**Hand-over note: four-hook cargo release unit for crop-spraying drones**

I visited a specialist maker of drone attachments that sells through farm-machinery dealers. Its customers want to carry seed bags, tools and fencing parts with their spraying drones between spraying jobs. It needs a radio-controlled release unit with four hooks, about 500 a year.

- **Payload:** four rope loops of 10 kg each, in 4 to 5 mm cord. The pilot drops them singly, or all four within 1 second.
- **Safety:** loss of power or radio must not drop anything. Every hook is proof-loaded to 15 kg before delivery.
- **Mounting:** two parallel airframe members, 34 to 34.5 mm wide and 59.1 to 59.5 mm high, 346.5 mm between centres. No drilling. One person fits the unit by hand, without tools.
- **Room:** in flight, at most 460 mm along the line between the members and 90 mm fore and aft. Nothing may hang more than 90 mm below the members, even after a drop.
- **Mass:** at most 1 kg.
- **Supply:** the drone's 24 V outlet, which gives 1 A. The unit is to be rated at 15 W.
- **Radio:** 2 km in open country, in the licence-free bands at 868 and 915 MHz.
- **Loading:** the loader, in gloves, confirms a reload at the unit and reads a number there.
- **Surroundings:** rain, dust and drifting spray.
- **Repair:** dealers must be able to open it with ordinary hexagon keys.
- **Cost:** dealers will list it near €900, so it should leave the factory for €350 or less, tested.

Processes and suppliers are open.

---

## What the ropes do to the structure

1. **Loads.** One rope pulls 10 × 9.81 = 98 N. Four pull 392 N, or 196 N on each airframe member. The columns in the head see their worst after the first drop, when the load is lopsided: 294/4 + 98 × 18/(4 × 22.3) + 98 × 18/(4 × 11.3) = 132 N on one column.

2. **Holding without power.** The catch must carry the rope while the actuator carries nothing. So the catch faces lie square to the load, and the motor only slides them aside.

## Hanging 40 kg between two members

3. **The beam runs between the members, at their own height.** Slung underneath, a 30 mm tube would have its axis at least 15 mm below them. With 100 mm from axis to head bottom and 12.6 mm of open hook, that makes 128 mm against 90. Between the members, the open hooks reach 75 mm down.

4. **Carbon tube, 30 by 27 mm, 305 long.** The saddles stand 60 mm apart, so the bending moment is 196 N × (173 − 30) mm = 28 N m. Over a section modulus of 912 mm³ that is 31 MPa. The same tube in aluminium weighs 111 g instead of 64.

5. **The clamps hook over the members.** A clamp hung from its latch would put 196 N on springs that pull 86 N (24.7 N/mm × 3.5 mm). Here the frame's top rests on the member, and a hinged gate with a toggle latch only closes the loop. If the load sat at the member's far edge, the 3 mm top would see 196 × 36.5/75 = 95 MPa, and 143 at proof load, against a yield of about 240 for 6061-T6; fatigue in flight is still to be worked out.

6. **Toggle latches.** The length limit leaves 39.5 mm outside each member. A star knob on a stud takes many turns and needs locking against vibration. The folded latch and the clamp wall need 17 mm past the member's face. Rubber liners leave an opening of 34.5 by 59 mm, so the latch squeezes them onto the member.

## One motor for four catches

7. **One cam in place of four servos.** Four servos of 33 g would add about 100 g, three more drives and their wiring. The cost aim decides for a single servo, shaft down on the head's axis, with four hooks around it at 90 degrees.

8. **Hook and sear.** The rope hangs 7 mm outside the hook's pivot, and the sear holds the tail 9 mm inside it: 98 × 7/9 = 76 N on the catch. The 3 mm dowel carries 98 + 76 = 174 N in double shear, 12 MPa. The sear overlaps the tail by 1.7 mm and the cam withdraws it 2.3 mm. It is 19.5 mm long so that it does not cock in its slot. Hooks and sears are 420 stainless, hardened, because they slide wet and gritty. A torsion spring flips the empty hook open. Pushing the finger up clicks it shut again.

9. **Torque.** Dry, at friction 0.4 on two faces, the sear needs 2 × 0.4 × 76 = 61 N, plus its spring and some tilting; I take 75 N. The roller climbs a 13 degree ramp with its centre 14.5 mm out: 75 × tan 13° × 14.5 = 0.25 N m. The servo gives 0.4 N m rated and 1.2 at stall, or 0.9 with its current limited to 1.5 A. The cam's far end runs in a 4 by 9 by 4 bearing, so the servo's shaft does not take the 75 N alone.

10. **The cam turns one way only.** It releases at 60, 150, 240 and 330 degrees, parks at each quarter turn and comes home by going on round, so it never passes back over a reloaded hook. At 500 degrees a second the last release comes after 330/500 = 0.66 s.

11. **A mid-size servo.** A standard 40 mm servo with its shaft 10 mm from one end would reach 30 mm from the axis; the sleeve's bore allows 28.5. The chosen one reaches 28.0 at its ears.

## Keeping spray away from the electronics

12. **A wet floor and a dry room.** Hooks and sears run in waterproof grease, and the base drains through the hook slots. A cover closes the sears' slots except round their pins, and the cam's lip runs round it with 0.2 mm of greased gap. An O-ring of 1.5 mm cord in a 1.2 mm deep groove seals the carbon sleeve to the base. A bonded rubber key and a bonded window over a one-digit display serve the loader through the sleeve.

13. **Posts carry the load, not the sleeve.** The sleeve can then slide off for repair. Eight equal posts in two tiers hold base, servo plate and top cap.

14. **Control box upright in front of the tube.** It is 23 mm deep with its lid, and the whole unit 80.3. Laid flat it would bring the depth to 88 of the 90 mm allowed. The box is metal, so the antenna stands outside on an SMA jack.

15. **Cables.** The aircraft lead enters the box's left end; its cores make a slack turn before their plug. One four-core harness runs to the head through two grommets, with a loop so that box and cap come off with the plugs in. No cable crosses a moving joint.

## Making 500 a year

- **Extruded, sawn and milled:** clamp frames and gates, 6061.
- **Milled:** saddles and their caps, collars, top cap and box body, 6061; box lid, from 6061 angle; sear cover, 7075; hooks and sears, 420, then hardened. The hollows and slots have radii for the cutters.
- **Turned, then milled where needed:** hook base and posts, 7075; tube plugs, 6061; cam, 420, hardened and ground.
- **Laser cut:** bottom plate, 304; servo plate, 5052, with one bend; window and gasket.
- **Coiled:** hook and sear springs. **Moulded:** two rubber keys. **Die cut:** liners.
- **Boards:** placed, reflowed and varnished.
- **Bought:** tube, sleeve, servo, latches, bearings, dowels, antenna, lead and fasteners.

## Assembly and service

1. Fit the O-ring, hooks, springs, dowels and bottom plate to the base.
2. Push in the sears; add cover, rollers and lower posts.
3. Build servo, horn, cam and head board on the servo plate. Lower it on and add the upper posts. Store the cam's zero with the rigging pin in.
4. Slide on the sleeve, plug in the harness, then bond in and screw down the top cap.
5. Screw on the box lid, then the wired box.
6. Screw the plugs to the clamp frames and add keepers, gates, liners and latches. Slide the collars on the tube, bond the plugs in and tighten the collars.
7. Bond and bolt the tube into its saddles; add the antenna.
8. For repair, undo the four saddle bolts and lift off the beam. Four cap screws then free cap and sleeve together.

## Check against the brief

- **Four loads of 10 kg:** calculated for the tube, the clamp's top and, in shear only, the hook's pin; the bonded joints, hooks and sears are to be tested. **15 kg proof load:** to be tested on every unit.
- **All four within 1 s:** 0.66 s at rated speed; to be tested loaded.
- **No drop without power or radio:** met at the parks by the square catches, missed during a step. If power fails during a step, a loaded sear stays where the cam left it and the step is finished later; how little overlap still holds under vibration is to be tested. Such a load could fall on someone later, so a storage capacitor, still missing from the model that follows, must be added to the main board before release, to carry every step begun on to its park; its size and its room in the box are to be worked out.
- **Members, no drilling, no tools:** no hole or tool is needed, but a 34.5 mm member fills the opening with no side play, so a small error in width or spacing can jam it. The side liners must be thinner or the frames wider, by an amount to be worked out from the tolerances; then fitting by hand is to be tested. The height range is only 0.4 mm, so other airframes need other liners.
- **Length 460 mm:** met, 415 with the latches shut. **Depth 90 mm:** met, 80.3. **Below the members 90 mm:** met, 75 with hooks open.
- **Mass 1 kg:** met, 800 g.
- **24 V, 1 A:** met; even a servo stalled at 2 A and the boards take 14.8 + 1.0 = 15.8 W of the 24 W, which leaves 8.2 W for losses. **15 W:** a dry step takes 0.25 N m × 8.7 rad/s = 2.2 W at the cam, to be measured at the supply. In a stall the servo alone would take 7.4 V × 2 A = 14.8 W, and with losses exceed 15 W for the 0.5 s before cut-off, so the head board limits its current to 1.5 A. It then takes 7.4 × 1.5 = 11.1 W, and the two boards at most 2 × 3.3 V × 0.15 A = 1.0 W. These 12.1 W keep within 15 W if converter and regulators pass on at least 81% of what they draw, to be confirmed at the supply. The stall torque falls to about 0.9 N m.
- **Cord of 4 to 5 mm:** met, but tightly: the seat lies 5.7 mm under the rim, and fork and finger just clear a hard 5 mm cord.
- **2 km radio; rain, dust and spray; gloved use of the key; reading the digit in sunlight:** to be tested. The antenna covers 868 and 915 MHz; the radio module isn't in the model yet and must be chosen to suit both.
- **Hexagon keys:** met for opening head and box, once the beam is off; to lift out the servo plate, the upper posts need a 5.5 mm spanner. That stays open: the buyer must be asked whether dealers may use one, or the posts must change.
- **€350:** not costed; quotes for 500 a year and the time for testing must be added up before release. The single servo, extruded clamps, bought latches and one post for both tiers serve it.
- **Weak spots:** if the grease is lost and friction reaches 0.6, the cam needs an estimated 0.8 N m, above the servo's rating and only just below the 0.9 N m at which it stalls with its current limited, so greasing is a service item. A flatter cam ramp or a stronger servo must also widen that margin. The hooks have no sensors; the unit knows the cam's angle, not that a rope has left. A load that hangs on could go unnoticed, so the buyer must be asked whether each hook is to have a sensor.

design.py (build123d, millimetres) builds the pieces and their assembly, and ends with product, the parts list, where each made piece names the folder of its shop programs. Its other words: bodies: what moves as one, the first standing still; joins: how the copies of a body hold; joints: a tree, each at 0 in the pose drawn; after: joints that move first; holds_by: the pair that keeps a setting, or hand, or load; stops: copies that meet at the end of a range; followers: pushed along until they touch; springs: their two ends; cables: drawn only; order: each copy with the way it comes from, and how far; show: about six seconds of the product at work; stands: false if it is held, hung or bolted down; mounted: what a wall, door or bench holds; pushed: stays until it is moved on; carries: the load of its use; yearly: how many are made in a year; spec: the ratings, loads, sizes and flows of such a product; drives: what moves each axis; tools: tool points with their payload. Part 1 of 3:

FILE: design.py
"""Four-hook cargo release unit for a crop-spraying drone: a servo cam trips four hooks of 10 kg each."""
import math

from build123d import *


# ---- Cross tube, plugs and collars
TUBE_Z = 100  # the tube's axis above the head's lowest face
TUBE_D, SPAN = 30, 305
TUBE_BORE = 27
PLUG_D, PLUG_L, PLUG_BORE, PLUG_FLOOR = 26.8, 22, 22.5, 5  # bonded in the tube
PILOT_D, PILOT_L = 8, 2.5
PLUG_SCREW_R, PLUG_SCREW_SPREAD, ACCESS_D = 9.7, 23, 7  # two screws under the frame's short leg, one through it
PLUG_PILOT_D = PILOT_D - 0.06
COLLAR_D, COLLAR_L = 35.5, 10
COLLAR_EAR, COLLAR_EAR_TOP, COLLAR_EAR_LOW = 24.6, 1.5, -7.5  # from the tube's axis
COLLAR_SCREW_Y, COLLAR_SEAT, COLLAR_CBORE = -20.5, -1.5, 5.8
COLLAR_SLIT, COLLAR_SLIT_LOW = 0.8, -3.8

# ---- Clamps: x outward from the tube's end, z from the tube's axis
CLAMP_W, CLAMP_DEPTH, CLAMP_WALL = 41.5, 50, 3
CLAMP_TOP, CLAMP_SPLIT = 25, -5.5
HINGE_X, HINGE_Z, HINGE_D = -0.5, -40, 3
HINGE_BORE, HINGE_RELIEF = 3.1, 8  # the pin is gripped in the middle third of the frame's knuckle only
FRAME_KNUCKLE_R, FRAME_KNUCKLE_W, GATE_KNUCKLE_R = 3.5, 24, 2.8
NIB_REACH = 4.6
WASHER_GAP = 0.6  # for a wave washer between the knuckles, whose friction keeps the gate open while the unit is lowered
GATE_FLOOR, GATE_UNDER = 1.5, -1  # from the hinge
GATE_ROOT, GATE_ROOT_TOP, GATE_ROOT_UNDER, GATE_NOTCH = 11, 2, -1.6, 3.8
GATE_OPEN = 140  # gate and latch swing clear of the frame's mouth
LINER_T, LINER_W, LINER_L = 0.5, 24.5, 49
FLOOR_LINER_T = 1  # meets a member 59.5 high before the gate meets the frame, so that the latch squeezes it
MOUTH_LIP, MOUTH_RAMP, MOUTH_H = 0.4, 1, 1.3  # leads the member past the edge of the short leg's liner

# ---- Spring toggle latch: x outward from the clamp's wall, z from the gate's seam
LATCH_T, LATCH_W, LATCH_PIVOT_X, LATCH_NOSE = 1, 13, 8, 3.5
LATCH_BASE_END, LATCH_TAB, LATCH_LEVER_END, LATCH_TIP = -18.5, 9.5, -15, (13.5, -21.8)
LATCH_SCREW_Z = (-6.5, -14)
BAIL_X, BAIL_PIN_Z, BAIL_BAR_Z, BAIL_WIRE = 6.5, -7.3, 13.1, 1.6
BAIL_Y, COIL_D, COIL_LOW = 10.2, 5.8, -4
COIL_TURNS, COIL_WIRE = 10, 1.1  # 24.7 N/mm for the pair of coils
KEEPER_TOP, KEEPER_W, KEEPER_SCREW_Z, KEEPER_SCREW_Y = 22.5, 18, 18.8, 5.6
KEEPER_LIP, KEEPER_HUMP, KEEPER_TONGUE = 9.3, 6.2, 5
BAIL_PULL, BAIL_BITE = 3.5, 0.3  # the shut latch stretches its coils so far, for 86 N, and the bar presses into the keeper
LATCH_OPEN = 140  # lets the slack bail pass the keeper's lip with the gate still ajar on its liner

# ---- Hook base: u runs outward along a hook, v across it
HOOK_ANGLES = (315, 45, 135, 225)  # in their order of release
BASE_Z, RIM_Z, RIM_T, RIM_D = 2.3, 13, 1.5, 62
FORK_W, FORK_END, FORK_BLEND, FORK_CORNER = 20, 23, 5, 1.5
PIVOT_U, PIVOT_Z, PIVOT_D = 18.5, 7.3, 3
SLOT_W, SLOT_IN, SLOT_OUT, SLOT_TOP, SLOT_R = 7.2, 6, 26.8, 18.5, 2.5
GAP_V, GAP_IN, GAP_TOP = 5.7, 9, 14.5  # room for the hook's boss and its torsion spring
SPIGOT_D, BASE_TOP = 56.9, 25.6
ORING_BORE, ORING_CORD, GROOVE_D, GROOVE_W, GROOVE_Z = 54, 1.5, 54.6, 2, 21  # seals the sleeve's lower end
WELL_D, WELL_Z, STUMP = 25, 10.5, 6.2  # the well of the sears' legs and the post of their springs
TRACK_W, TRACK_Z, TRACK_END, TRACK_R = 6.2, 20, 25.4, 1.7  # the sears' slots, long so that they don't cock; their ends stop them
TRACK_RELIEF_D, TRACK_RELIEF_IN = 2.5, 0.75  # drilled corners for the sear's square end
STUMP_PILOT_D, STUMP_PILOT_L, COVER_PILOT_D = 5.95, 0.8, 6
PIVOT_SCREW_D, PIVOT_SINK_D = 4, 5
PIVOT_SCREW_L, PIVOT_THREAD, PIVOT_DRILL = 3, 4.1, 5.2
PIN_L, PIN_BORE = 15, PIVOT_D + 0.02  # the set screw clamps this dowel against the floor of its hole
PIN_HOLE = PIVOT_SCREW_L + PIN_L
BOTTOM_D, BOTTOM_T, BOTTOM_STOP = 31, 2.28, 13.6
BOTTOM_SCREW_R = 10.5

# ---- Hook, from its pivot
HOOK_W, HOOK_HUB_R = 7, 3.7
HOOK_TIP, HOOK_HUMP_U, HOOK_HUMP, HOOK_CONCAVE_R = 19.5, 12, 5.2, 2.5
HOOK_SEAT, SEAT_IN, SEAT_OUT, ROPE_U = 0, 5.2, 8.1, 7  # a hard 5 mm cord lies free between fork, rim and hook
HOOK_TAIL, HOOK_OPEN, HOOK_BORE = 10, 100, 3.1
BOSS_D, BOSS_END, BOSS_EDGE, BOSS_ROOM = 5, GAP_V - 0.1, 0.3, 5.7  # the thrust face on the spring's side, and the spring's arbor
TORSION_WIRE, TORSION_R, TORSION_PITCH, TORSION_TURNS = 0.35, 2.9, 0.38, 3
TORSION_FOOT, TORSION_FOOT_ANGLE, TORSION_ARM, TORSION_ARM_ANGLE, TORSION_TOE = 7.9, 15, 5.55, 212, 4
TORSION_BEND_R = 0.8

# ---- Sears, cover and cam
SEAR_W, SEAR_IN, SEAR_NOSE, SEAR_TOP = 6, 5.9, 10.2, 25.4
SEAR_RAMP, SEAR_RAMP_H = 2.2, 3.2  # squeezes the spring as the sear is pushed down into its track
SEAR_Z = PIVOT_Z + HOOK_HUB_R  # the catch face
SEAR_TRAVEL = SEAR_IN - STUMP / 2
SEAR_PIN_U, SEAR_PIN_D, SEAR_PIN_L = 15.8, 3, 12
SEAR_PIN_BORE, SEAR_PIN_Z = SEAR_PIN_D + 0.1, TRACK_Z + 0.2  # bonded with retaining compound
ROLLER_D, ROLLER_W, ROLLER_Z = 7, 3, 28.4  # ball bearing 683
SEAR_BORE, SEAR_BORE_L, SEAR_BORE_Z = 3.5, 6.8, 22.7
SEAR_SPRING_D, SEAR_SPRING_WIRE, SEAR_SPRING_COILS, SEAR_SPRING_FREE = 2.8, 0.4, 10, 11.1
SEAR_SPRING_L = SEAR_TRAVEL + SEAR_BORE_L
SEAR_SLIDE_IN = SEAR_SPRING_FREE - SEAR_SPRING_L
COVER_D, COVER_T, COVER_BOSS_D, COVER_FLOOR, COVER_SCREW_R, COVER_SLOT_W = 43, 2.5, 13, 1, 16.8, 3.6
COVER_STEP_D, COVER_FLANGE_T, COVER_EDGE = 40.4, 1, 0.3
TONGUE_W, TONGUE_END, TONGUE_R, TONGUE_BLEND = 8.8, TRACK_END + 1.4, 1.5, 3.3  # roof and close the ends of the tracks
BEARING_BORE, BEARING_D, BEARING_W = 4, 9, 4  # ball bearing 684
BEARING_FLOAT, BEARING_SEAT_D = 0.4, BEARING_D + 0.01  # the servo locates the cam, so the outer ring slides in an H7 seat
BEARING_Z, COVER_H = BASE_TOP + COVER_FLOOR + BEARING_FLOAT, COVER_FLOOR + BEARING_FLOAT + BEARING_W
CAM_PIN_L, CAM_BORE = 8, BEARING_BORE - 0.015  # a dowel pin is the cam's journal
CAM_D, CAM_Z, CAM_SKIRT, CAM_H = 42.6, 28.6, 4.4, 6.8
CAM_LIP, CAM_LIP_BORE = 1.5, COVER_STEP_D + 0.4  # a greased labyrinth round the cover, between the wet sears and the electrics
CAM_WALL_R, CAM_NOSE_R, CAM_DWELL, CAM_LEAD, CAM_TRAIL = 19.5, 17, 2, 47, 15  # radii, then degrees
CAM_STEPS = (60, 150, 240, 330)  # where each hook drops; the cam turns one way only and parks at every quarter turn
CAM_HUB_D, CAM_SHOULDER_D, CAM_RECESS, CAM_ROOT_R, CAM_CREST_R = 7.5, 5.4, 0.6, 4, 1.8
RIG_AT, RIG_D, RIG_DEEP = (11, 11), 3, 1  # a rigging pin through the servo plate finds the cam's zero
QUENCH_R = 0.76  # in the corners of hardened hollows, against cracks

# ---- Servo, posts and top cap
HORN_D, HORN_T, HORN_H, HORN_SCREW_R, SPLINE_D = 20, 3, 6, 7, 5.9  # 25-tooth servo spline
HORN_SEAT, SPLINE_END = 1.8, 3  # above the horn's face
HORN_Z = CAM_Z + CAM_H - CAM_RECESS
SERVO_L, SERVO_W, SERVO_H, SERVO_NEAR, SERVO_DROP = 29.5, 14.5, 30, 7, 6.7
SERVO_EARS, SERVO_EAR_T, SERVO_PITCH = 40, 2, 35
SERVO_COLLAR, SERVO_LEAD_Z = SERVO_DROP + 1.2, SERVO_H - SERVO_DROP - 3  # below and above its ears
SERVO_MID = SERVO_L / 2 - SERVO_NEAR
POST_AF, POST_L, POST_STUD, POST_X, POST_Y = 5.5, 21, 7, 22.3, 11.3
POST_BORE_THREAD, POST_RELIEF, POST_RELIEF_D = 7.5, 1.5, 2.3
BOTTOM_THREAD, COVER_THREAD, POST_THREAD = 4.6, 6.4, POST_STUD + 1
POSTS = [(i * POST_X, j * POST_Y) for i in (-1, 1) for j in (-1, 1)]
SHEET_T, SHEET_R, BEND_RELIEF = 2.28, 2.3, 2.3  # servo plate
PLATE_Z, PLATE_D, LIGHTENING_X, LIGHTENING_D = BASE_TOP + POST_L, 56.4, 17, 12
FLANGE_Y, FLANGE_W, FLANGE_TOP = -19, 26, 57.3
CAP_Z, CAP_TOP = PLATE_Z + SHEET_T + POST_L, 79
EAR_T, EAR_R, EAR_BLEND, BOLT_X, BOLT_Y = 4, 6, 1.7, 30, 21.5
BOLTS = [(i * BOLT_X, j * BOLT_Y) for i in (-1, 1) for j in (-1, 1)]
NUT_TRAP, NUT_TRAP_DEEP = (6.8, 5.7, 1.7), 1.5  # keeps a lock nut from turning
CAP_POCKET, CAP_ROOF = (27, 49, 7), 2.3
CAP_D = 56.8  # bonded into the sleeve
HARNESS_X, HARNESS_Y, HARNESS_Z, HARNESS_D = -4.5, -17, 94, 3
GROMMET_HOLE, GROMMET_PANEL, GROMMET_SEAT = 12, 1.5, 18  # the harness's plugs pass these holes
GROMMET_D, GROMMET_BORE, GROMMET_LIP, GROMMET_SKIN, GROMMET_PIERCED = 16, 8, 2, 0.8, 2.5  # its skin is stretched over the harness

# ---- Sleeve, with the loading key and the digit's window
SLEEVE_D, SLEEVE_Z, NOTCH_W = 60, RIM_Z + RIM_T, 15.5
SLEEVE_BORE = 57
SLEEVE_PLAY = 0.5  # the sleeve ends under the cap's face and ears, so that saddles and lid seat on metal
KEY_Z, KEY_W, KEY_H, KEY_PROUD = 61.5, 16.4, 6.6, 0.3
KEY_FLANGE, KEY_FLANGE_T, KEY_WEB, KEY_WEB_T = 2.6, 1, 1.2, 0.5  # a bonded rim, and the web inside it that flexes
KEY_STEM_D, KEY_PLAY, KEY_GAP = 2.5, 0.3, 0.25  # play in its hole, and free travel; the web gives 0.7 more before the switch would close
WINDOW_Z, WINDOW_W, WINDOW_H, WINDOW_R, WINDOW_T = 49.3, 7, 7.8, 1.3, 1.5
WINDOW_BOND = 0.15
BOARD_T, SWITCH_H, SPACER_L = 1.6, 2.5, 3
DIGIT = (6.9, 10, 3.75)
BOARD_R, BOARD_HOLE = 1, 2.2
HEAD_BOARD, HEAD_BOARD_Z, HEAD_SCREW_X, HEAD_SCREW_Z = (28, 30), 53, 10, 54
HEAD_BOARD_Y = FLANGE_Y - SPACER_L
HEAD_SOCKET_X, HEAD_SOCKET_Z, SERVO_SOCKET_X = -6.5, 59.3, 7.5
SOCKET_H, SOCKET_MOUTH, PLUG_OUT = 4.8, 6.2, 8.2  # JST PH, side entry: pins on y = 0, mouth toward +y

# ---- Saddles, from the tube's axis
SADDLE_T, SADDLE_HALF = 6.5, 25.5
SADDLE_BORE = TUBE_D + 0.1  # the halves meet metal on metal and are bonded to the tube
SADDLE_TOP, SADDLE_CREST = 17.8, 17
SADDLE_LEDGE = 7

# ---- Control box: x along it, z from its middle
BOX_L, BOX_H, BOX_R, BOX_Z, BOX_FRONT, BOX_BACK, BOX_EDGE = 122, 31, 10, 97.5, -49, -26, 0.7
BOX_WALL, BOX_FLOOR, LID_T, GASKET_T, GASKET_FREE = 2.5, 2, 2.4, 1.3, 2
LID_Y = BOX_BACK - LID_T
BOX_RIM = LID_Y - GASKET_T
BOX_DEEP = BOX_RIM - BOX_FRONT
LID_SCREWS = [(i * 52.5, j * 11.3) for i in (-1, 1) for j in (-1, 1)]
LID_BOSS_R, LID_PAD_D = 3.4, 4  # the lid is screwed down on four pads, which set the gasket's squeeze
FOOT_X, FOOT_Y, FOOT_END, FOOT_CORNER = 17.5, -17.5, -13, (7.8, 6)  # the cut corner frees a screw of the top cap
FEET = [(HARNESS_X + side * GROMMET_SEAT / 2, side * 26) for side in (-1, 1)]  # from beside the grommet to the saddles
LEDGE_R = 2.7  # round the board's screws
FOOT_SCREWS, FOOT_THREAD = [(-FOOT_X, FOOT_Y), (FOOT_X, FOOT_Y)], 4.8
MAIN_BOARD, MAIN_BOARD_X, MAIN_BOARD_Y = (84, 25), -6.5, -42
BOARD_SEAT, BOARD_THREAD, LID_THREAD = BOX_RIM - MAIN_BOARD_Y, 4.2, 4.6
MAIN_SCREWS = [(x, z) for x in (-43, 32) for z in (-9.5, 9.5)]
LAMP_X, BUTTON_X, BUTTON_Z, LAMP_D, BUTTON_D = -5.4, 9.7, -5.3, 2, 6.6
LEAD_Y, LEAD_Z, LEAD_D, LEAD_NECK = -37.5, 98, 8, 9
LEAD_ANCHOR = 3  # the relief's flange behind the wall
RELIEF_L, RELIEF_D, PLUG_END = 17, 13.6, -139.7
CONNECTOR_L, CONNECTOR_H, CONNECTOR_W, SEAL_X, SEAL_L = 30, 21.5, 18, 12.3, 4.6
ANTENNA_X, ANTENNA_Y, ANTENNA_L = 42, -37, 105
SMA_D, SMA_PITCH, SMA_HOLE, SMA_NUT_T = 6.35, 0.706, 6.5, 1.6  # SMA socket, 1/4-36 UNS
SMA_FLANGE_D, SMA_SEAL_BORE, SMA_SEAL_CORD, SMA_GROOVE_D, SMA_GROOVE_DEEP = 9.6, 6.5, 1, 8.9, 0.8
POWER_SOCKET_X, HARNESS_SOCKET_X, HARNESS_SOCKET_Z, COAX_AT = -38.5, -27, 91, (32, 2)
SLACK_X, SLACK_Y, SLACK_R = -50.8, -33.7, 4  # a turn of the lead's cores, so that their plug can be drawn

# ---- Threads and screws
PITCH = {2: 0.4, 2.5: 0.45, 3: 0.5, 4: 0.7}
CLEAR = {2: 2.4, 2.5: 2.9, 3: 3.4}
KEY = {2: 1.5, 2.5: 1.5, 3: 2}
PRESS_3 = 2.98  # a hole that grips a 3 mm pin
EDGE = 0.4  # lead-ins and broken edges
SINK = 2.24  # ISO 10642 head, in screw diameters
RUNOUT = 2  # pitches drilled beyond a blind thread
ON_FLOOR = (Align.CENTER, Align.CENTER, Align.MIN)
HANGING = (Align.CENTER, Align.CENTER, Align.MAX)


def polar(r, angle):
    return r * math.cos(math.radians(angle)), r * math.sin(math.radians(angle))


def toward(point, way):
    """A place whose z axis points along way."""
    return Plane(point, z_dir=way).location


def outline(*corners):
    """A face through corners (x, y) or (x, y, radius)."""
    with BuildSketch() as shape:
        with BuildLine():
            FilletPolyline(*[c[:2] for c in corners], radius=[c[2] if len(c) > 2 else 0 for c in corners], close=True)
        make_face()
    face = shape.sketch.face()
    return face if face.normal_at().Z > 0 else -face


def near(vertices, *points, within=0.3):
    return [v for v in vertices if any(math.dist((v.X, v.Y), p) < within for p in points)]


def side_edges(part):
    """The edges of a plate's two faces."""
    faces = part.faces().sort_by(Axis.Z)
    return faces[0].edges() + faces[-1].edges()


def bore(d, depth):
    """A flat-bottomed hole down from the current places."""
    Cylinder(d / 2, depth, align=HANGING, mode=Mode.SUBTRACT)


def tapped(d, depth):
    """A blind thread down from the current places, with its drilled run-out."""
    bore(d, depth)
    bore(d - PITCH[d], depth + RUNOUT * PITCH[d])


def countersunk(d, depth):
    bore(CLEAR[d], depth)
    Cone(CLEAR[d] / 2, SINK * d / 2, (SINK * d - CLEAR[d]) / 2, align=HANGING, mode=Mode.SUBTRACT)


# ================================================================ Beam and clamps
def make_cross_tube():
    with BuildPart() as tube:
        Cylinder(TUBE_D / 2, SPAN)
        Hole(TUBE_BORE / 2)
    return tube.part


PLUG_SCREWS = [polar(PLUG_SCREW_R, a) for a in (0, 180 - PLUG_SCREW_SPREAD, 180 + PLUG_SCREW_SPREAD)]  # up, across


def make_tube_plug():
    with BuildPart() as plug:
        Cylinder(PLUG_D / 2, PLUG_L, align=ON_FLOOR)
        chamfer(plug.edges().sort_by(Axis.Z)[-1], 0.6)
        Cylinder(PLUG_PILOT_D / 2, PILOT_L, align=HANGING)
        chamfer(plug.edges().sort_by(Axis.Z)[0], 0.4)
        with Locations((0, 0, PLUG_L)):
            bore(PLUG_BORE, PLUG_L - PLUG_FLOOR)
        with Locations(*[(x, y, PLUG_FLOOR) for x, y in PLUG_SCREWS]):
            bore(3, PLUG_FLOOR)
    return plug.part


def collar_outline():
    with BuildSketch() as shape:
        Circle(COLLAR_D / 2)
        add(outline((0, COLLAR_EAR_TOP), (-COLLAR_EAR, COLLAR_EAR_TOP, 0.8), (-COLLAR_EAR, COLLAR_EAR_LOW, 0.8), (0, COLLAR_EAR_LOW)))
        roots = [(-math.sqrt(COLLAR_D**2 / 4 - z**2), z) for z in (COLLAR_EAR_TOP, COLLAR_EAR_LOW)]
        fillet(near(shape.vertices(), *roots), 3.5)
    return shape.sketch


def make_tube_collar():
    """A slit ring that squeezes the tube's end onto its plug."""
    with BuildPart() as collar:
        with BuildSketch():
            add(collar_outline())
            Circle(TUBE_D / 2, mode=Mode.SUBTRACT)
        extrude(amount=COLLAR_L)
        chamfer(side_edges(collar), EDGE)
        with Locations((-COLLAR_EAR, COLLAR_SLIT_LOW, 0)):
            Box(COLLAR_EAR / 2, COLLAR_SLIT, COLLAR_L, align=Align.MIN, mode=Mode.SUBTRACT)
        with Locations(toward((COLLAR_SCREW_Y, COLLAR_D / 2, COLLAR_L / 2), (0, 1, 0))):
            bore(COLLAR_CBORE, COLLAR_D / 2 - COLLAR_SEAT)
            bore(CLEAR[3], COLLAR_D / 2 - COLLAR_SLIT_LOW)
            bore(3, COLLAR_D)
    return collar.part


def frame_section():
    """The extruded hook that hangs on the airframe, with the hinge's knuckle and its stop nib."""
    inner, under = CLAMP_W - CLAMP_WALL, CLAMP_TOP - CLAMP_WALL
    with BuildSketch() as section:
        add(outline((0, HINGE_Z), (CLAMP_WALL, HINGE_Z), (CLAMP_WALL, under, 1.5), (inner, under, 1.5), (inner, CLAMP_SPLIT + MOUTH_H),
                    (inner - MOUTH_LIP, CLAMP_SPLIT + MOUTH_H), (inner - MOUTH_LIP + MOUTH_RAMP, CLAMP_SPLIT), (CLAMP_W, CLAMP_SPLIT), (CLAMP_W, CLAMP_TOP, 1), (0, CLAMP_TOP, 1)))
        with Locations(Location((HINGE_X, HINGE_Z), -GATE_OPEN)):
            Circle(FRAME_KNUCKLE_R)
            add(outline((0, GATE_ROOT_UNDER), (NIB_REACH, GATE_ROOT_UNDER, 0.4), (NIB_REACH, -FRAME_KNUCKLE_R, 1.2), (0, -FRAME_KNUCKLE_R)))
    return section.sketch


FRAME_HEEL = HINGE_Z + FRAME_KNUCKLE_R + 0.1  # where the wall ends over the gate's knuckles
KEEPER_SCREWS = [(y, CLAMP_SPLIT + KEEPER_SCREW_Z) for y in (-KEEPER_SCREW_Y, KEEPER_SCREW_Y)]


def make_clamp_frame():
    with BuildPart() as frame:
        with BuildSketch(Plane.XZ):
            add(frame_section())
        extrude(amount=CLAMP_DEPTH / 2, both=True)
        with Locations(*[(0, side * (FRAME_KNUCKLE_W + CLAMP_DEPTH) / 2, FRAME_HEEL) for side in (-1, 1)]):
            Box(20, CLAMP_DEPTH, 20, align=HANGING, mode=Mode.SUBTRACT)
        with Locations(toward((HINGE_X, 0, HINGE_Z), (0, 1, 0))):
            Hole(PRESS_3 / 2)
        with Locations(*[toward((HINGE_X, side * FRAME_KNUCKLE_W / 2, HINGE_Z), (0, side, 0)) for side in (-1, 1)]):
            bore(HINGE_BORE, HINGE_RELIEF)
        with Locations(toward((0, 0, 0), (-1, 0, 0))):
            CounterSinkHole(PILOT_D / 2, PILOT_D / 2 + EDGE, CLAMP_WALL, 90)
        with Locations(*[toward((CLAMP_WALL, y, z), (1, 0, 0)) for z, y in PLUG_SCREWS]):
            countersunk(3, CLAMP_WALL)
        with Locations(toward((CLAMP_W, 0, PLUG_SCREW_R), (1, 0, 0))):  # behind the keeper
            bore(ACCESS_D, CLAMP_WALL)
        with Locations(*[toward((CLAMP_W, y, z), (1, 0, 0)) for y, z in KEEPER_SCREWS]):
            bore(3, CLAMP_WALL)
    return frame.part


GATE_W, GATE_H = CLAMP_W - HINGE_X, CLAMP_SPLIT - HINGE_Z


def gate_section():
    inner = GATE_W - CLAMP_WALL
    with BuildSketch() as section:
        add(outline((0, GATE_ROOT_UNDER), (GATE_ROOT - 0.6, GATE_ROOT_UNDER), (GATE_ROOT, GATE_UNDER), (GATE_W, GATE_UNDER, 1), (GATE_W, GATE_H), (inner, GATE_H),
                    (inner, GATE_FLOOR, 1.5), (GATE_ROOT, GATE_FLOOR), (GATE_ROOT - 0.5, GATE_ROOT_TOP), (0, GATE_ROOT_TOP)))
        Circle(GATE_KNUCKLE_R)
    return section.sketch


def make_clamp_gate():
    with BuildPart() as gate:
        with BuildSketch(Plane.XZ):
            add(gate_section())
        extrude(amount=CLAMP_DEPTH / 2, both=True)
        with Locations((0, WASHER_GAP / 2, 0)):
            Box(2 * GATE_NOTCH, FRAME_KNUCKLE_W + WASHER_GAP, 10, mode=Mode.SUBTRACT)
        with Locations(toward((0, 0, 0), (0, 1, 0))):
            Hole(HINGE_BORE / 2)
        with Locations(*[toward((GATE_W, 0, GATE_H + z), (1, 0, 0)) for z in LATCH_SCREW_Z]):
            bore(3, CLAMP_WALL)
    return gate.part


def liner(width, thickness=LINER_T):
    with BuildPart() as pad:
        with BuildSketch():
            RectangleRounded(width, LINER_L, 0.5)
        extrude(amount=thickness)
    return pad.part


def make_liner():
    return liner(LINER_W)


def make_wide_liner():
    return liner(2 * LINER_W)


def make_floor_liner():
    return liner(LINER_W, FLOOR_LINER_T)


def make_latch_base():
    wide = LATCH_W - 2 * LATCH_T - 0.4
    with BuildPart() as base:
        with BuildSketch(Plane.XZ):
            add(outline((0, LATCH_BASE_END, 1.5), (LATCH_TAB, LATCH_BASE_END, 0.4), (LATCH_TAB, LATCH_BASE_END + LATCH_T, 0.4), (LATCH_T, LATCH_BASE_END + LATCH_T, 0.5),
                        (LATCH_T, -4), (LATCH_PIVOT_X + 2.2, -2.2, 2), (LATCH_PIVOT_X + 2.2, 2.2, 2), (LATCH_PIVOT_X - 1, 2.2, 2), (LATCH_PIVOT_X - 3.5, -0.3), (0, -0.3)))
        extrude(amount=wide / 2, both=True)
        with Locations((LATCH_T + 10, 0, 0)):
            Box(20, wide - 2 * LATCH_T, 20, mode=Mode.SUBTRACT)
        with Locations(toward((LATCH_PIVOT_X, 0, 0), (0, 1, 0))):
            Cylinder(1, LATCH_W)  # the rivet
        with Locations(*[toward((LATCH_T, 0, z), (1, 0, 0)) for z in LATCH_SCREW_Z]):
            bore(CLEAR[3], LATCH_T)
    return base.part


def make_latch_lever():
    back, (tip_x, tip_z) = LATCH_PIVOT_X + LATCH_NOSE, LATCH_TIP
    with BuildPart() as lever:
        with BuildSketch(Plane.XZ):
            add(outline((back, LATCH_LEVER_END), (back, 0), (LATCH_PIVOT_X - LATCH_NOSE, 0), (0, -7), (0, LATCH_LEVER_END + 2), (3, LATCH_LEVER_END)))
            with Locations((LATCH_PIVOT_X, 0)):
                Circle(LATCH_NOSE)
        extrude(amount=LATCH_W / 2, both=True)
        with Locations((back - LATCH_T - 10, 0, 0), (back, 0, 20)):
            Box(20, LATCH_W - 2 * LATCH_T, 40, mode=Mode.SUBTRACT)
        with BuildSketch(Plane.XZ):  # the finger tab
            add(outline((back, LATCH_LEVER_END), (back - LATCH_T, LATCH_LEVER_END), (back - LATCH_T, -17.5, 5), (tip_x - 0.9, tip_z), (tip_x, tip_z + 0.4), (back, -17.3, 4)))
        extrude(amount=LATCH_W / 2 - LATCH_T, both=True)
        with Locations(toward((LATCH_PIVOT_X, 0, 0), (0, 1, 0))):
            Hole(1.05)
        with Locations(toward((BAIL_X, 0, BAIL_PIN_Z), (0, 1, 0))):
            Hole(BAIL_WIRE / 2 + 0.05)
        with Locations(*[toward((back + 2, 0, z), (1, 0, 0)) for z in LATCH_SCREW_Z]):
            bore(6.2, 4)  # lets the screws and their key through
    return lever.part


def make_latch_bail():
    """Two tension coils, stretched as in the shut latch, and joined by the bar that lies in the keeper."""
    tip, r, length = LATCH_W / 2 - LATCH_T, (COIL_D - COIL_WIRE) / 2, COIL_TURNS * COIL_WIRE + BAIL_PULL
    low, high = COIL_LOW, COIL_LOW + length
    with BuildPart() as coil:
        with BuildLine():
            turns = Helix(length / COIL_TURNS, length, r, center=(0, 0, low))
        with BuildSketch(Plane(turns @ 0, z_dir=turns % 0)):
            Circle(COIL_WIRE / 2)
        sweep(path=turns, is_frenet=True)
        with Locations((r / 2, 0, low), (r / 2, 0, high)):  # the eyes that hold the legs
            Box(r + 1.2 * COIL_WIRE, 1.2 * COIL_WIRE, 1.2 * COIL_WIRE)
    legs = [[(BAIL_X, side * tip, BAIL_PIN_Z), (BAIL_X, side * BAIL_Y, BAIL_PIN_Z), (BAIL_X, side * BAIL_Y, low)] for side in (-1, 1)]
    bar = [(BAIL_X, -BAIL_Y, high), (BAIL_X, -BAIL_Y, BAIL_BAR_Z), (BAIL_X, BAIL_Y, BAIL_BAR_Z), (BAIL_X, BAIL_Y, high)]
    with BuildPart() as bail:
        with Locations((BAIL_X, -BAIL_Y), (BAIL_X, BAIL_Y)):
            add(coil.part)
        for corners in (*legs, bar):
            with BuildLine():
                path = FilletPolyline(*corners, radius=1.5)
            with BuildSketch(Plane(path @ 0, z_dir=path % 0)):
                Circle(BAIL_WIRE / 2)
            sweep(path=path)
    return bail.part


KEEPER_SEAT = BAIL_BAR_Z - BAIL_WIRE / 2 + BAIL_BITE


def make_keeper():
    seat, lip = KEEPER_SEAT, KEEPER_LIP
    with BuildPart() as keeper:
        with BuildSketch(Plane.YZ):
            with Locations((0, (KEEPER_TOP + seat) / 2)):
                RectangleRounded(KEEPER_W, KEEPER_TOP - seat, 2)
        extrude(amount=LATCH_T)
        with BuildSketch(Plane.XZ):
            add(outline((0, seat + 1), (0, seat - LATCH_T, 1.5), (lip, seat - LATCH_T, 2), (lip, seat + 2.6, 1.5), (lip - 0.9, seat + 3.9), (lip - 1.6, seat + 3.2),
                        (lip - LATCH_T, seat + 2.2, 0.6), (lip - LATCH_T, seat, 1), (LATCH_T, seat, 0.5), (LATCH_T, seat + 1)))
        extrude(amount=KEEPER_TONGUE / 2, both=True)
        with Locations(*[toward((LATCH_T, y, KEEPER_SCREW_Z), (1, 0, 0)) for y in (-KEEPER_SCREW_Y, KEEPER_SCREW_Y)]):
            bore(CLEAR[3], LATCH_T)
    return keeper.part


def make_keeper_guide():
    """The keeper's folded back, along which the bail slides into the hook."""
    throat, top, knee = BAIL_X - BAIL_WIRE / 2 - 0.1, KEEPER_TOP - 1.2, KEEPER_SEAT + 3
    with BuildPart() as guide:
        with BuildSketch(Plane.XZ):
            add(outline((LATCH_T, top), (KEEPER_HUMP, top, 1.6), (KEEPER_HUMP, KEEPER_SCREW_Z - 0.5, 2), (throat, knee, 2), (throat, KEEPER_SEAT), (throat - LATCH_T, KEEPER_SEAT),
                        (throat - LATCH_T, knee), (KEEPER_HUMP - LATCH_T, KEEPER_SCREW_Z - 0.3), (KEEPER_HUMP - LATCH_T, top - LATCH_T, 0.6), (LATCH_T, top - LATCH_T)))
        extrude(amount=KEEPER_TONGUE / 2, both=True)
    return guide.part


def saddle_outline():
    low = CAP_TOP - TUBE_Z
    with BuildSketch() as shape:
        add(outline((-SADDLE_HALF, low, 1), (SADDLE_HALF, low, 1), (SADDLE_HALF, 0), (-SADDLE_HALF, 0)))
        Circle(SADDLE_BORE / 2, mode=Mode.SUBTRACT)
    return shape.sketch


def saddle_cap_outline():
    half = [(SADDLE_HALF, 0), (SADDLE_HALF, SADDLE_LEDGE, 0.8), (SADDLE_CREST, SADDLE_LEDGE, 1.7), (SADDLE_CREST, SADDLE_TOP, 1)]
    with BuildSketch() as shape:
        add(outline(*half, *[(-x, *rest) for x, *rest in reversed(half)]))
        Circle(SADDLE_BORE / 2, mode=Mode.SUBTRACT)
    return shape.sketch


def saddle_half(shape):
    with BuildPart() as half:
        with BuildSketch():
            add(shape)
        extrude(amount=SADDLE_T)
        chamfer(side_edges(half), EDGE)
        with Locations(*[toward((x, 0, SADDLE_T / 2), (0, 1, 0)) for x in (-BOLT_Y, BOLT_Y)]):
            Hole(CLEAR[3] / 2)
    return half.part


def make_saddle():
    return saddle_half(saddle_outline())


def make_saddle_cap():
    return saddle_half(saddle_cap_outline())


# ================================================================ Release head
FORKS = [Rot(0, 0, a) for a in HOOK_ANGLES]
BOTTOM_SCREWS = [polar(BOTTOM_SCREW_R, a) for a in (0, 90, 180, 270)]
COVER_SCREWS = [polar(COVER_SCREW_R, a) for a in (0, 90, 180, 270)]
TRACK_RELIEFS = [fork * Pos(TRACK_END - TRACK_RELIEF_IN, side * (TRACK_W / 2 - TRACK_RELIEF_IN), BASE_TOP) for fork in FORKS for side in (-1, 1)]
PIVOT_MOUTHS = [fork * toward((PIVOT_U, FORK_W / 2, PIVOT_Z), (0, 1, 0)) for fork in FORKS]


def fork_cross():
    with BuildSketch() as cross:
        Rectangle(2 * FORK_END, FORK_W, rotation=45)
        Rectangle(2 * FORK_END, FORK_W, rotation=135)
        corners = cross.vertices().sort_by_distance((0, 0))
        fillet(corners[:4], FORK_BLEND)
        fillet(cross.vertices().sort_by_distance((0, 0))[-8:], FORK_CORNER)
    return cross.sketch


def hook_slot():
    return outline((SLOT_IN, -SLOT_W / 2, SLOT_R), (SLOT_OUT, -SLOT_W / 2, SLOT_R), (SLOT_OUT, SLOT_W / 2, SLOT_R), (SLOT_IN, SLOT_W / 2, SLOT_R))


def spring_gap():
    end = FORK_END + SLOT_R
    return outline((GAP_IN, -GAP_V, SLOT_R), (end, -GAP_V, SLOT_R), (end, SLOT_W / 2 - 1, SLOT_R), (GAP_IN, SLOT_W / 2 - 1, SLOT_R))


def sear_track():
    start = STUMP / 2 + 2
    return outline((start, -TRACK_W / 2, SLOT_R), (TRACK_END, -TRACK_W / 2, TRACK_R), (TRACK_END, TRACK_W / 2, TRACK_R), (start, TRACK_W / 2, SLOT_R))


def sear_well():
    with BuildSketch() as well:
        Circle(WELL_D / 2)
        Rectangle(STUMP, STUMP, rotation=45, mode=Mode.SUBTRACT)
    return well.sketch


def make_hook_base():
    with BuildPart() as base:
        with Locations((0, 0, RIM_Z)):
            Cylinder(RIM_D / 2, RIM_T, align=ON_FLOOR)
            chamfer(side_edges(base), EDGE)
            Cylinder(SPIGOT_D / 2, BASE_TOP - RIM_Z, align=ON_FLOOR)
        chamfer(base.edges().sort_by(Axis.Z)[-1], 0.5)
        with BuildSketch(Plane.XY.offset(GROOVE_Z)):
            Circle(RIM_D / 2)
            Circle(GROOVE_D / 2, mode=Mode.SUBTRACT)
        extrude(amount=GROOVE_W, mode=Mode.SUBTRACT)
        with BuildSketch(Plane.XY.offset(BASE_Z)):
            add(fork_cross())
        extrude(amount=RIM_Z - BASE_Z)
        chamfer(base.faces().sort_by(Axis.Z)[0].edges(), EDGE)
        with BuildSketch(Plane.XY.offset(WELL_Z)):
            add(sear_well())
        extrude(amount=BASE_TOP, mode=Mode.SUBTRACT)
        chamfer(base.edges().filter_by(GeomType.CIRCLE).group_by(Axis.Z)[-1].sort_by(SortBy.RADIUS)[0], EDGE)
        with Locations((0, 0, BASE_TOP)):
            Cylinder(STUMP_PILOT_D / 2, STUMP_PILOT_L, align=ON_FLOOR)
        for shape, low, high in ((hook_slot(), 0, SLOT_TOP), (spring_gap(), 0, GAP_TOP), (sear_track(), TRACK_Z, BASE_TOP)):
            with BuildSketch(Plane.XY.offset(low)):
                with Locations(*FORKS):
                    add(shape)
            extrude(amount=high - low, mode=Mode.SUBTRACT)
        for shape, z, inward in ((hook_slot(), BASE_Z, 1), (spring_gap(), BASE_Z, 1), (sear_track(), BASE_TOP, -1)):  # lead-ins
            with BuildSketch(Plane.XY.offset(z)):
                with Locations(*FORKS):
                    add(shape)
                offset(amount=EDGE)
            extrude(amount=inward * EDGE, taper=45, mode=Mode.SUBTRACT)
        with Locations(*TRACK_RELIEFS):
            bore(TRACK_RELIEF_D, BASE_TOP - TRACK_Z)
        with Locations(*PIVOT_MOUTHS):
            Cone(PIVOT_SCREW_D / 2, PIVOT_SINK_D / 2, (PIVOT_SINK_D - PIVOT_SCREW_D) / 2, align=HANGING, mode=Mode.SUBTRACT)
            bore(PIVOT_SCREW_D, PIVOT_THREAD)
            bore(PIVOT_SCREW_D - PITCH[PIVOT_SCREW_D], PIVOT_DRILL)
            bore(PIN_BORE, PIN_HOLE)
        with Locations(*[(x, y, BASE_TOP) for x, y in POSTS]):
            tapped(3, POST_THREAD)
        with Locations(*[(x, y, BASE_TOP) for x, y in COVER_SCREWS]):
            tapped(2.5, COVER_THREAD)
        with Locations(*[toward((x, y, BASE_Z), (0, 0, -1)) for x, y in BOTTOM_SCREWS]):
            tapped(2.5, BOTTOM_THREAD)
    return base.part


def bottom_flat():
    with BuildSketch() as flat:
        Circle(BOTTOM_D / 2)
        with PolarLocations(BOTTOM_STOP + 3, 4, 45):
            RectangleRounded(6, HOOK_W + 1.2, 0.5, mode=Mode.SUBTRACT)
    return flat.sketch


def make_bottom_plate():
    """Closes the base, takes the feet of the hook springs, and stops the open hooks in its notches."""
    with BuildPart() as plate:
        with BuildSketch():
            add(bottom_flat())
        extrude(amount=BOTTOM_T)
        with Locations(*[toward((x, y, 0), (0, 0, -1)) for x, y in BOTTOM_SCREWS]):
            countersunk(2.5, BOTTOM_T)
    return plate.part


def hook_outline():
    """Tail under the sear at -x; rope seat, hump and finger at +x."""
    r = HOOK_HUB_R
    tail = [(-HOOK_TAIL, r, 0.5), (-HOOK_TAIL, 2.3, 0.6), (-1.3, -r, r)]
    belly = [(8.6, -r, 4), (11.1, -1, 3), (12.3, 1.9, HOOK_CONCAVE_R)]
    finger = [(HOOK_TIP, 2.8, 0.8), (HOOK_TIP, 4.6, 0.8), (HOOK_HUMP_U, HOOK_HUMP, 2)]
    seat = [(SEAT_OUT, HOOK_SEAT, HOOK_CONCAVE_R), (SEAT_IN, HOOK_SEAT, HOOK_CONCAVE_R), (1.5, r, r)]
    return outline(*tail, *belly, *finger, *seat)


def make_hook():
    with BuildPart() as hook:
        with BuildSketch():
            add(hook_outline())
        extrude(amount=HOOK_W / 2, both=True)
        chamfer(side_edges(hook), EDGE)  # spares the rope
        with BuildSketch():  # no cutter reaches the edges beside the boss
            add(hook_outline())
            Circle(BOSS_ROOM, mode=Mode.INTERSECT)
        extrude(amount=HOOK_W / 2)
        Cylinder(BOSS_D / 2, BOSS_END, align=ON_FLOOR)
        fillet(hook.edges().filter_by(lambda edge: edge.is_closed).sort_by(Axis.Z)[0], QUENCH_R)
        chamfer(hook.faces().sort_by(Axis.Z)[-1].edges(), BOSS_EDGE)
        with Locations(toward((0, 0, -HOOK_W / 2), (0, 0, -1))):
            CounterSinkHole(HOOK_BORE / 2, HOOK_BORE / 2 + EDGE, counter_sink_angle=90)
    return hook.part


TORSION_WRAP = 360 * TORSION_TURNS + TORSION_ARM_ANGLE - TORSION_FOOT_ANGLE
TORSION_W = TORSION_PITCH * TORSION_WRAP / 360
FOOT_ROOT = Vector(*polar(TORSION_R, TORSION_FOOT_ANGLE - 90), 0)
FOOT_TIP = FOOT_ROOT - Vector(*polar(TORSION_FOOT, TORSION_FOOT_ANGLE), 0)
ARM_ROOT = Vector(*polar(TORSION_R, TORSION_ARM_ANGLE - 90), -TORSION_W)
ARM_ELBOW = ARM_ROOT + Vector(*polar(TORSION_ARM, TORSION_ARM_ANGLE), 0)
ARM_TIP = ARM_ELBOW - Vector(0, 0, TORSION_TOE)


def make_hook_spring():
    """A torsion spring: its foot stands on the bottom plate, its toe lifts the hook's tail."""
    with BuildPart() as spring:
        with Locations((0, 0, -TORSION_W / 2)):
            Cylinder(TORSION_R + TORSION_WIRE / 2 + 0.01, TORSION_W + TORSION_WIRE + 0.02)
            Hole(TORSION_R - TORSION_WIRE / 2 - 0.01)
        with BuildSketch(Plane(FOOT_ROOT, z_dir=FOOT_TIP - FOOT_ROOT)):
            Circle(TORSION_WIRE / 2)
        extrude(amount=TORSION_FOOT)
        with BuildLine():
            arm = FilletPolyline(ARM_ROOT, ARM_ELBOW, ARM_TIP, radius=TORSION_BEND_R)
        with BuildSketch(Plane(ARM_ROOT, z_dir=ARM_ELBOW - ARM_ROOT)):
            Circle(TORSION_WIRE / 2)
        sweep(path=arm)
    return spring.part


def sear_outline():
    """x outward, y up, as it lies in the head; its leg hangs over the hook's tail."""
    return outline((SEAR_IN, SEAR_Z, 0.5), (SEAR_NOSE, SEAR_Z, 0.2), (SEAR_NOSE, TRACK_Z, 1.7), (TRACK_END - SEAR_RAMP, TRACK_Z, 0.5),
                   (TRACK_END, TRACK_Z + SEAR_RAMP_H, 0.5), (TRACK_END, SEAR_TOP, 0.5), (SEAR_IN, SEAR_TOP, 0.5))


def make_sear():
    with BuildPart() as sear:
        with BuildSketch():
            add(sear_outline())
        extrude(amount=SEAR_W / 2, both=True)
        with Locations(toward((SEAR_PIN_U, SEAR_TOP, 0), (0, 1, 0))):
            Hole(SEAR_PIN_BORE / 2)
        with Locations(toward((SEAR_IN, SEAR_BORE_Z, 0), (-1, 0, 0))):
            bore(SEAR_BORE, SEAR_BORE_L)
        fillet(sear.edges().filter_by_position(Axis.X, SEAR_IN + SEAR_BORE_L - 0.01, SEAR_IN + SEAR_BORE_L + 0.01).filter_by(GeomType.CIRCLE), QUENCH_R)
    return sear.part


def make_sear_spring():
    with BuildPart() as spring:
        Cylinder(SEAR_SPRING_D / 2, SEAR_SPRING_L, align=ON_FLOOR)
        Hole(SEAR_SPRING_D / 2 - SEAR_SPRING_WIRE)
    return spring.part


def cover_slot():
    """Clears the sear's pin over its whole travel."""
    with BuildSketch() as slot:
        with Locations((SEAR_PIN_U - SEAR_TRAVEL / 2, 0)):
            SlotCenterToCenter(SEAR_TRAVEL, COVER_SLOT_W)
    return slot.sketch.face()


def cover_outline():
    with BuildSketch() as shape:
        Circle(COVER_D / 2)
        for angle in HOOK_ANGLES[:2]:
            RectangleRounded(2 * TONGUE_END, TONGUE_W, TONGUE_R, rotation=angle)
        spread = math.degrees(math.asin(TONGUE_W / COVER_D))
        fillet(near(shape.vertices(), *[polar(COVER_D / 2, a + side * spread) for a in HOOK_ANGLES for side in (-1, 1)]), TONGUE_BLEND)
    return shape.sketch


def make_sear_cover():
    with BuildPart() as cover:
        with BuildSketch():
            add(cover_outline())
        extrude(amount=COVER_FLANGE_T)
        Cylinder(COVER_STEP_D / 2, COVER_T, align=ON_FLOOR)
        chamfer(cover.edges().sort_by(Axis.Z)[-1], COVER_EDGE)
        with Locations(*[(x, y, COVER_T) for x, y in COVER_SCREWS]):
            countersunk(2.5, COVER_T)
        Cylinder(COVER_BOSS_D / 2, COVER_H, align=ON_FLOOR)
        with Locations((0, 0, COVER_H)):
            bore(BEARING_SEAT_D, COVER_H - COVER_FLOOR)
            chamfer(cover.faces().sort_by(Axis.Z)[-1].edges(), COVER_EDGE)
            Hole(COVER_PILOT_D / 2)
        with BuildSketch():
            with Locations(*FORKS):
                add(cover_slot())
        extrude(amount=COVER_T, mode=Mode.SUBTRACT)
    return cover.part


CAM_LOBE = HOOK_ANGLES[0] - CAM_STEPS[0]
HORN_SCREWS = [polar(HORN_SCREW_R, a) for a in (0, 90, 180, 270)]
CAM_SHOULDER = BEARING_Z + BEARING_W - CAM_Z
CAM_HUB, CAM_RECESS_D = CAM_SHOULDER + 0.6, HORN_D + 0.1


def cam_track():
    """The hollow of the cup: a round wall with one lobe, which pushes the sears' rollers inward in turn."""
    stations = [(CAM_WALL_R, -CAM_TRAIL), (CAM_NOSE_R, -CAM_DWELL), (CAM_NOSE_R, CAM_DWELL), (CAM_WALL_R, CAM_LEAD), (CAM_WALL_R, 360 - CAM_TRAIL)]
    corners = [polar(r, CAM_LOBE + a) for r, a in stations]
    with BuildSketch() as track:
        with BuildLine():
            for k, ((r0, a0), (r1, a1)) in enumerate(zip(stations, stations[1:])):
                ThreePointArc(corners[k], polar((r0 + r1) / 2, CAM_LOBE + (a0 + a1) / 2), corners[k + 1])
        make_face()
        fillet(near(track.vertices(), *corners[3:]), CAM_ROOT_R)
        fillet(near(track.vertices(), *corners[1:3]), CAM_CREST_R)
    return track.sketch


def make_cam():
    with BuildPart() as cam:
        with Locations((0, 0, -CAM_LIP)):
            Cylinder(CAM_D / 2, CAM_LIP + CAM_H, align=ON_FLOOR)
        chamfer(cam.edges().filter_by(GeomType.CIRCLE), 0.3)
        bore(CAM_LIP_BORE, CAM_LIP)
        fillet(cam.edges().filter_by(GeomType.CIRCLE).filter_by_position(Axis.Z, -0.01, 0.01), QUENCH_R)
        with BuildSketch():
            add(cam_track())
        extrude(amount=CAM_SKIRT, mode=Mode.SUBTRACT)
        with Locations((0, 0, CAM_SKIRT)):
            for d, end in ((CAM_HUB_D, CAM_HUB), (CAM_SHOULDER_D, CAM_SHOULDER)):
                Cylinder(d / 2, CAM_SKIRT - end, align=HANGING)
        fillet(cam.edges().filter_by_position(Axis.Z, CAM_SKIRT - 0.01, CAM_SKIRT + 0.01), QUENCH_R)
        Hole(CAM_BORE / 2)
        with Locations((0, 0, CAM_H)):
            bore(CAM_RECESS_D, CAM_RECESS)
        with Locations((*RIG_AT, CAM_H)):
            bore(RIG_D, RIG_DEEP)
        with Locations(*HORN_SCREWS):
            Hole(CLEAR[2.5] / 2)
    return cam.part


def make_post():
    with BuildPart() as post:
        with BuildSketch():
            RegularPolygon(POST_AF / 2, 6, major_radius=False)
        extrude(amount=POST_L)
        Cylinder(1.5, POST_STUD, align=HANGING)
        chamfer(post.edges().sort_by(Axis.Z)[0], 0.4)
        bore(3, POST_RELIEF)
        Cylinder(POST_RELIEF_D / 2, POST_RELIEF, align=HANGING)
        with Locations((0, 0, POST_L)):
            tapped(3, POST_BORE_THREAD)
    return post.part


SERVO_SCREWS = [(0, SERVO_MID + side * SERVO_PITCH / 2) for side in (-1, 1)]
PLATE_FRONT = FLANGE_Y + SHEET_T + SHEET_R  # where the flat ends and the flange's bend begins


def plate_flat():
    with BuildSketch() as flat:
        Circle(PLATE_D / 2)
        for front, width in ((PLATE_FRONT - SHEET_R, PLATE_D), (PLATE_FRONT, FLANGE_W + 2 * BEND_RELIEF)):
            with Locations((0, front)):
                Rectangle(width, PLATE_D, align=(Align.CENTER, Align.MAX), mode=Mode.SUBTRACT)
        with Locations((0, SERVO_MID)):
            RectangleRounded(SERVO_W + 0.5, SERVO_L + 0.5, 0.5, mode=Mode.SUBTRACT)
        with Locations((-LIGHTENING_X, 0), (LIGHTENING_X, 0)):
            Circle(LIGHTENING_D / 2, mode=Mode.SUBTRACT)
        with Locations(RIG_AT):
            Circle(RIG_D / 2, mode=Mode.SUBTRACT)
        with Locations(*POSTS):
            Circle(CLEAR[3] / 2, mode=Mode.SUBTRACT)
    return flat.sketch


def make_servo_plate():
    top = FLANGE_TOP - PLATE_Z
    with BuildPart() as plate:
        with BuildSketch():
            add(plate_flat())
        extrude(amount=SHEET_T)
        with BuildSketch(Plane.YZ):  # the flange that carries the head board
            add(outline((PLATE_FRONT + 1, 0), (PLATE_FRONT + 1, SHEET_T), (FLANGE_Y + SHEET_T, SHEET_T, SHEET_R), (FLANGE_Y + SHEET_T, top), (FLANGE_Y, top), (FLANGE_Y, 0, SHEET_R + SHEET_T)))
        extrude(amount=FLANGE_W / 2, both=True)
        with Locations(*[(x, y, SHEET_T) for x, y in SERVO_SCREWS], *[toward((x, FLANGE_Y, HEAD_SCREW_Z - PLATE_Z), (0, -1, 0)) for x in (-HEAD_SCREW_X, HEAD_SCREW_X)]):
            bore(2, SHEET_T)
    return plate.part


SERVO_Z = PLATE_Z + SHEET_T

def make_servo_case():
    """Shaft down; its ears lie on z = 0."""
    with BuildPart() as case:
        with BuildSketch(Plane.XY.offset(-SERVO_DROP)):
            with Locations((0, SERVO_MID)):
                RectangleRounded(SERVO_W, SERVO_L, 1)
        extrude(amount=SERVO_H)
        with BuildSketch():
            with Locations((0, SERVO_MID)):
                RectangleRounded(SERVO_W, SERVO_EARS, 4)
            with Locations(*SERVO_SCREWS):
                Circle(CLEAR[2] / 2, mode=Mode.SUBTRACT)
        extrude(amount=SERVO_EAR_T)
        Cylinder(5.5, SERVO_COLLAR, align=HANGING)
        with Locations(toward((0, 0, -SERVO_COLLAR), (0, 0, -1))):
            bore(SPLINE_D + 0.1, 4)
        with Locations((0, -SERVO_NEAR, SERVO_LEAD_Z)):
            Box(5, 1.4, 2.6)  # the lead's boot
    return case.part


def make_servo_output():
    with BuildPart() as output:
        Cylinder(SPLINE_D / 2, SERVO_Z - SERVO_COLLAR + 4 - HORN_Z - SPLINE_END, align=ON_FLOOR)
        with PolarLocations(SPLINE_D / 2, 25):
            Box(0.5, 0.3, HORN_H - SPLINE_END, align=ON_FLOOR, mode=Mode.SUBTRACT)
        with Locations(toward((0, 0, 0), (0, 0, -1))):
            bore(3, 5.5)
    return output.part


def make_servo_horn():
    with BuildPart() as horn:
        Cylinder(HORN_D / 2, HORN_T, align=ON_FLOOR)
        Cylinder(4.5, HORN_H, align=ON_FLOOR)
        with Locations((0, 0, HORN_H)):
            bore(SPLINE_D, HORN_H - SPLINE_END)
            Hole(1.6)
        with Locations(toward((0, 0, 0), (0, 0, -1))):
            bore(6, HORN_SEAT)
        with Locations(*HORN_SCREWS):
            Hole(1.25)
    return horn.part


EAR_ANGLE = math.degrees(math.atan2(BOLT_Y, BOLT_X))
EAR_ANGLES = (EAR_ANGLE, 180 - EAR_ANGLE, 180 + EAR_ANGLE, -EAR_ANGLE)
CAP_H = CAP_TOP - CAP_Z


def cap_outline():
    with BuildSketch() as shape:
        Circle(CAP_D / 2)
        for angle in EAR_ANGLES[:2]:
            SlotCenterToCenter(2 * math.hypot(BOLT_X, BOLT_Y), 2 * EAR_R, rotation=angle)
        spread = math.degrees(math.asin(2 * EAR_R / CAP_D))
        fillet(near(shape.vertices(), *[polar(CAP_D / 2, a + side * spread) for a in EAR_ANGLES for side in (-1, 1)]), EAR_BLEND)
    return shape.sketch


def nut_trap():
    with BuildSketch() as trap:
        with Locations((math.hypot(BOLT_X, BOLT_Y), 0)):
            RectangleRounded(*NUT_TRAP)
    return trap.sketch.face()


def make_top_cap():
    with BuildPart() as cap:
        Cylinder(CAP_D / 2, CAP_H, align=ON_FLOOR)
        chamfer(cap.edges().sort_by(Axis.Z)[0], 0.4)
        with BuildSketch(Plane.XY.offset(CAP_H)):
            add(cap_outline())
        extrude(amount=-EAR_T)
        chamfer(cap.faces().sort_by(Axis.Z)[-1].edges(), EDGE)
        with BuildSketch():
            RectangleRounded(*CAP_POCKET)
        extrude(amount=CAP_H - CAP_ROOF, mode=Mode.SUBTRACT)
        with BuildSketch(Plane.XY.offset(CAP_H - EAR_T)):
            with Locations(*[Rot(0, 0, a) for a in EAR_ANGLES]):
                add(nut_trap())
        extrude(amount=NUT_TRAP_DEEP, mode=Mode.SUBTRACT)
        with Locations(*BOLTS):
            Hole(CLEAR[3] / 2)
        with Locations(toward((HARNESS_X, HARNESS_Y, 0), (0, 0, -1))):
            CounterBoreHole(GROMMET_HOLE / 2, GROMMET_SEAT / 2, CAP_H - GROMMET_PANEL)
        with Locations(*[(x, y, CAP_H) for x, y in POSTS]):
            countersunk(3, CAP_H)
        with Locations(*[(x, y, CAP_H) for x, y in FOOT_SCREWS]):
            tapped(3, FOOT_THREAD)
    return cap.part


SLEEVE_L, NOTCH_DEEP = CAP_TOP - SLEEVE_PLAY - SLEEVE_Z, EAR_T


def sleeve_windows():
    with BuildSketch() as windows:
        with Locations((0, KEY_Z - SLEEVE_Z)):
            SlotOverall(KEY_W, KEY_H)
        with Locations((0, WINDOW_Z - SLEEVE_Z)):
            RectangleRounded(WINDOW_W, WINDOW_H, WINDOW_R)
    return windows.sketch


def make_sleeve():
    """Carbon twill tube, which its maker cuts to length and routs."""
    with BuildPart() as sleeve:
        Cylinder(SLEEVE_D / 2, SLEEVE_L, align=ON_FLOOR)
        Hole(SLEEVE_BORE / 2)
        chamfer(sleeve.edges().filter_by(GeomType.CIRCLE).sort_by(SortBy.RADIUS)[:2], 0.4)
        with Locations(*[Location((*polar(SLEEVE_D / 2, a), SLEEVE_L), a) for a in EAR_ANGLES]):
            Box(10, NOTCH_W, NOTCH_DEEP, align=HANGING, mode=Mode.SUBTRACT)
        with BuildSketch(Plane.XZ):
            add(sleeve_windows())
        extrude(amount=SLEEVE_D, mode=Mode.SUBTRACT)
    return sleeve.part


KEY_STEM_END = -(HEAD_BOARD_Y - BOARD_T - SWITCH_H) + KEY_GAP  # from the head's axis


def make_loading_key():
    """A rubber key on a thin web, bonded by its rim inside the sleeve; z points outward from the head's axis."""
    wall = SLEEVE_BORE / 2
    back, web = wall - KEY_FLANGE_T, wall - KEY_FLANGE_T + KEY_WEB_T
    with BuildPart() as key:
        for grow, inner, outer, mode in ((KEY_FLANGE, back, wall, Mode.ADD), (KEY_WEB, web, wall + 1, Mode.SUBTRACT), (-KEY_PLAY, web, SLEEVE_D / 2 + KEY_PROUD, Mode.ADD)):
            with BuildPart(mode=mode):
                with BuildSketch():
                    SlotOverall(KEY_W + 2 * grow, KEY_H + 2 * grow)
                extrude(amount=SLEEVE_D)
                Cylinder(outer, 2 * KEY_H, rotation=(90, 0, 0), mode=Mode.INTERSECT)
                Cylinder(inner, 2 * KEY_H, rotation=(90, 0, 0), mode=Mode.SUBTRACT)
        with Locations((0, 0, KEY_STEM_END)):
            Cylinder(KEY_STEM_D / 2, wall - KEY_STEM_END, align=ON_FLOOR)
    return key.part


def make_window():
    with BuildPart() as window:
        with BuildSketch():
            RectangleRounded(WINDOW_W - 2 * WINDOW_BOND, WINDOW_H - 2 * WINDOW_BOND, WINDOW_R - WINDOW_BOND)
        extrude(amount=WINDOW_T)
    return window.part


HEAD_BOARD_HOLES = [(x, HEAD_SCREW_Z - HEAD_BOARD_Z) for x in (-HEAD_SCREW_X, HEAD_SCREW_X)]
MAIN_BOARD_HOLES = [(MAIN_BOARD_X - x, z) for x, z in MAIN_SCREWS]  # its parts face the lid


def board(size, holes):
    with BuildPart() as bare:
        with BuildSketch():
            RectangleRounded(*size, BOARD_R)
            with Locations(*holes):
                Circle(BOARD_HOLE / 2, mode=Mode.SUBTRACT)
        extrude(amount=BOARD_T)
    return bare.part


def make_head_board():
    return board(HEAD_BOARD, HEAD_BOARD_HOLES)


def make_main_board():
    return board(MAIN_BOARD, MAIN_BOARD_HOLES)


def make_digit():
    with BuildPart() as digit:
        Box(*DIGIT, align=ON_FLOOR)
        with BuildSketch(Plane.XY.offset(DIGIT[2])):
            with GridLocations(1, 2.4, 1, 3):
                Rectangle(2, 0.5)
            with GridLocations(2.8, 2.4, 2, 2):
                Rectangle(0.5, 1.8)
        extrude(amount=-0.2, mode=Mode.SUBTRACT)
    return digit.part


def make_tact_switch():
    with BuildPart() as switch:
        Box(4.2, 3.2, 1.6, align=ON_FLOOR)
        Cylinder(1.1, SWITCH_H, align=ON_FLOOR)
    return switch.part


def socket(ways):
    with BuildPart() as header:
        with Locations((0, SOCKET_MOUTH, 0)):
            Box(2 * ways + 1.9, 7.5, SOCKET_H, align=(Align.CENTER, Align.MAX, Align.MIN))
        with Locations((0, SOCKET_MOUTH, SOCKET_H / 2)):
            Box(2 * ways + 0.9, 4.8, 3.6, align=(Align.CENTER, Align.MAX, Align.CENTER), mode=Mode.SUBTRACT)
        with Locations((0, SOCKET_MOUTH, SOCKET_H)):
            Box(1.2, 4.8, 1.4, align=(Align.CENTER, Align.MAX, Align.MAX), mode=Mode.SUBTRACT)  # keyway
    return header.part
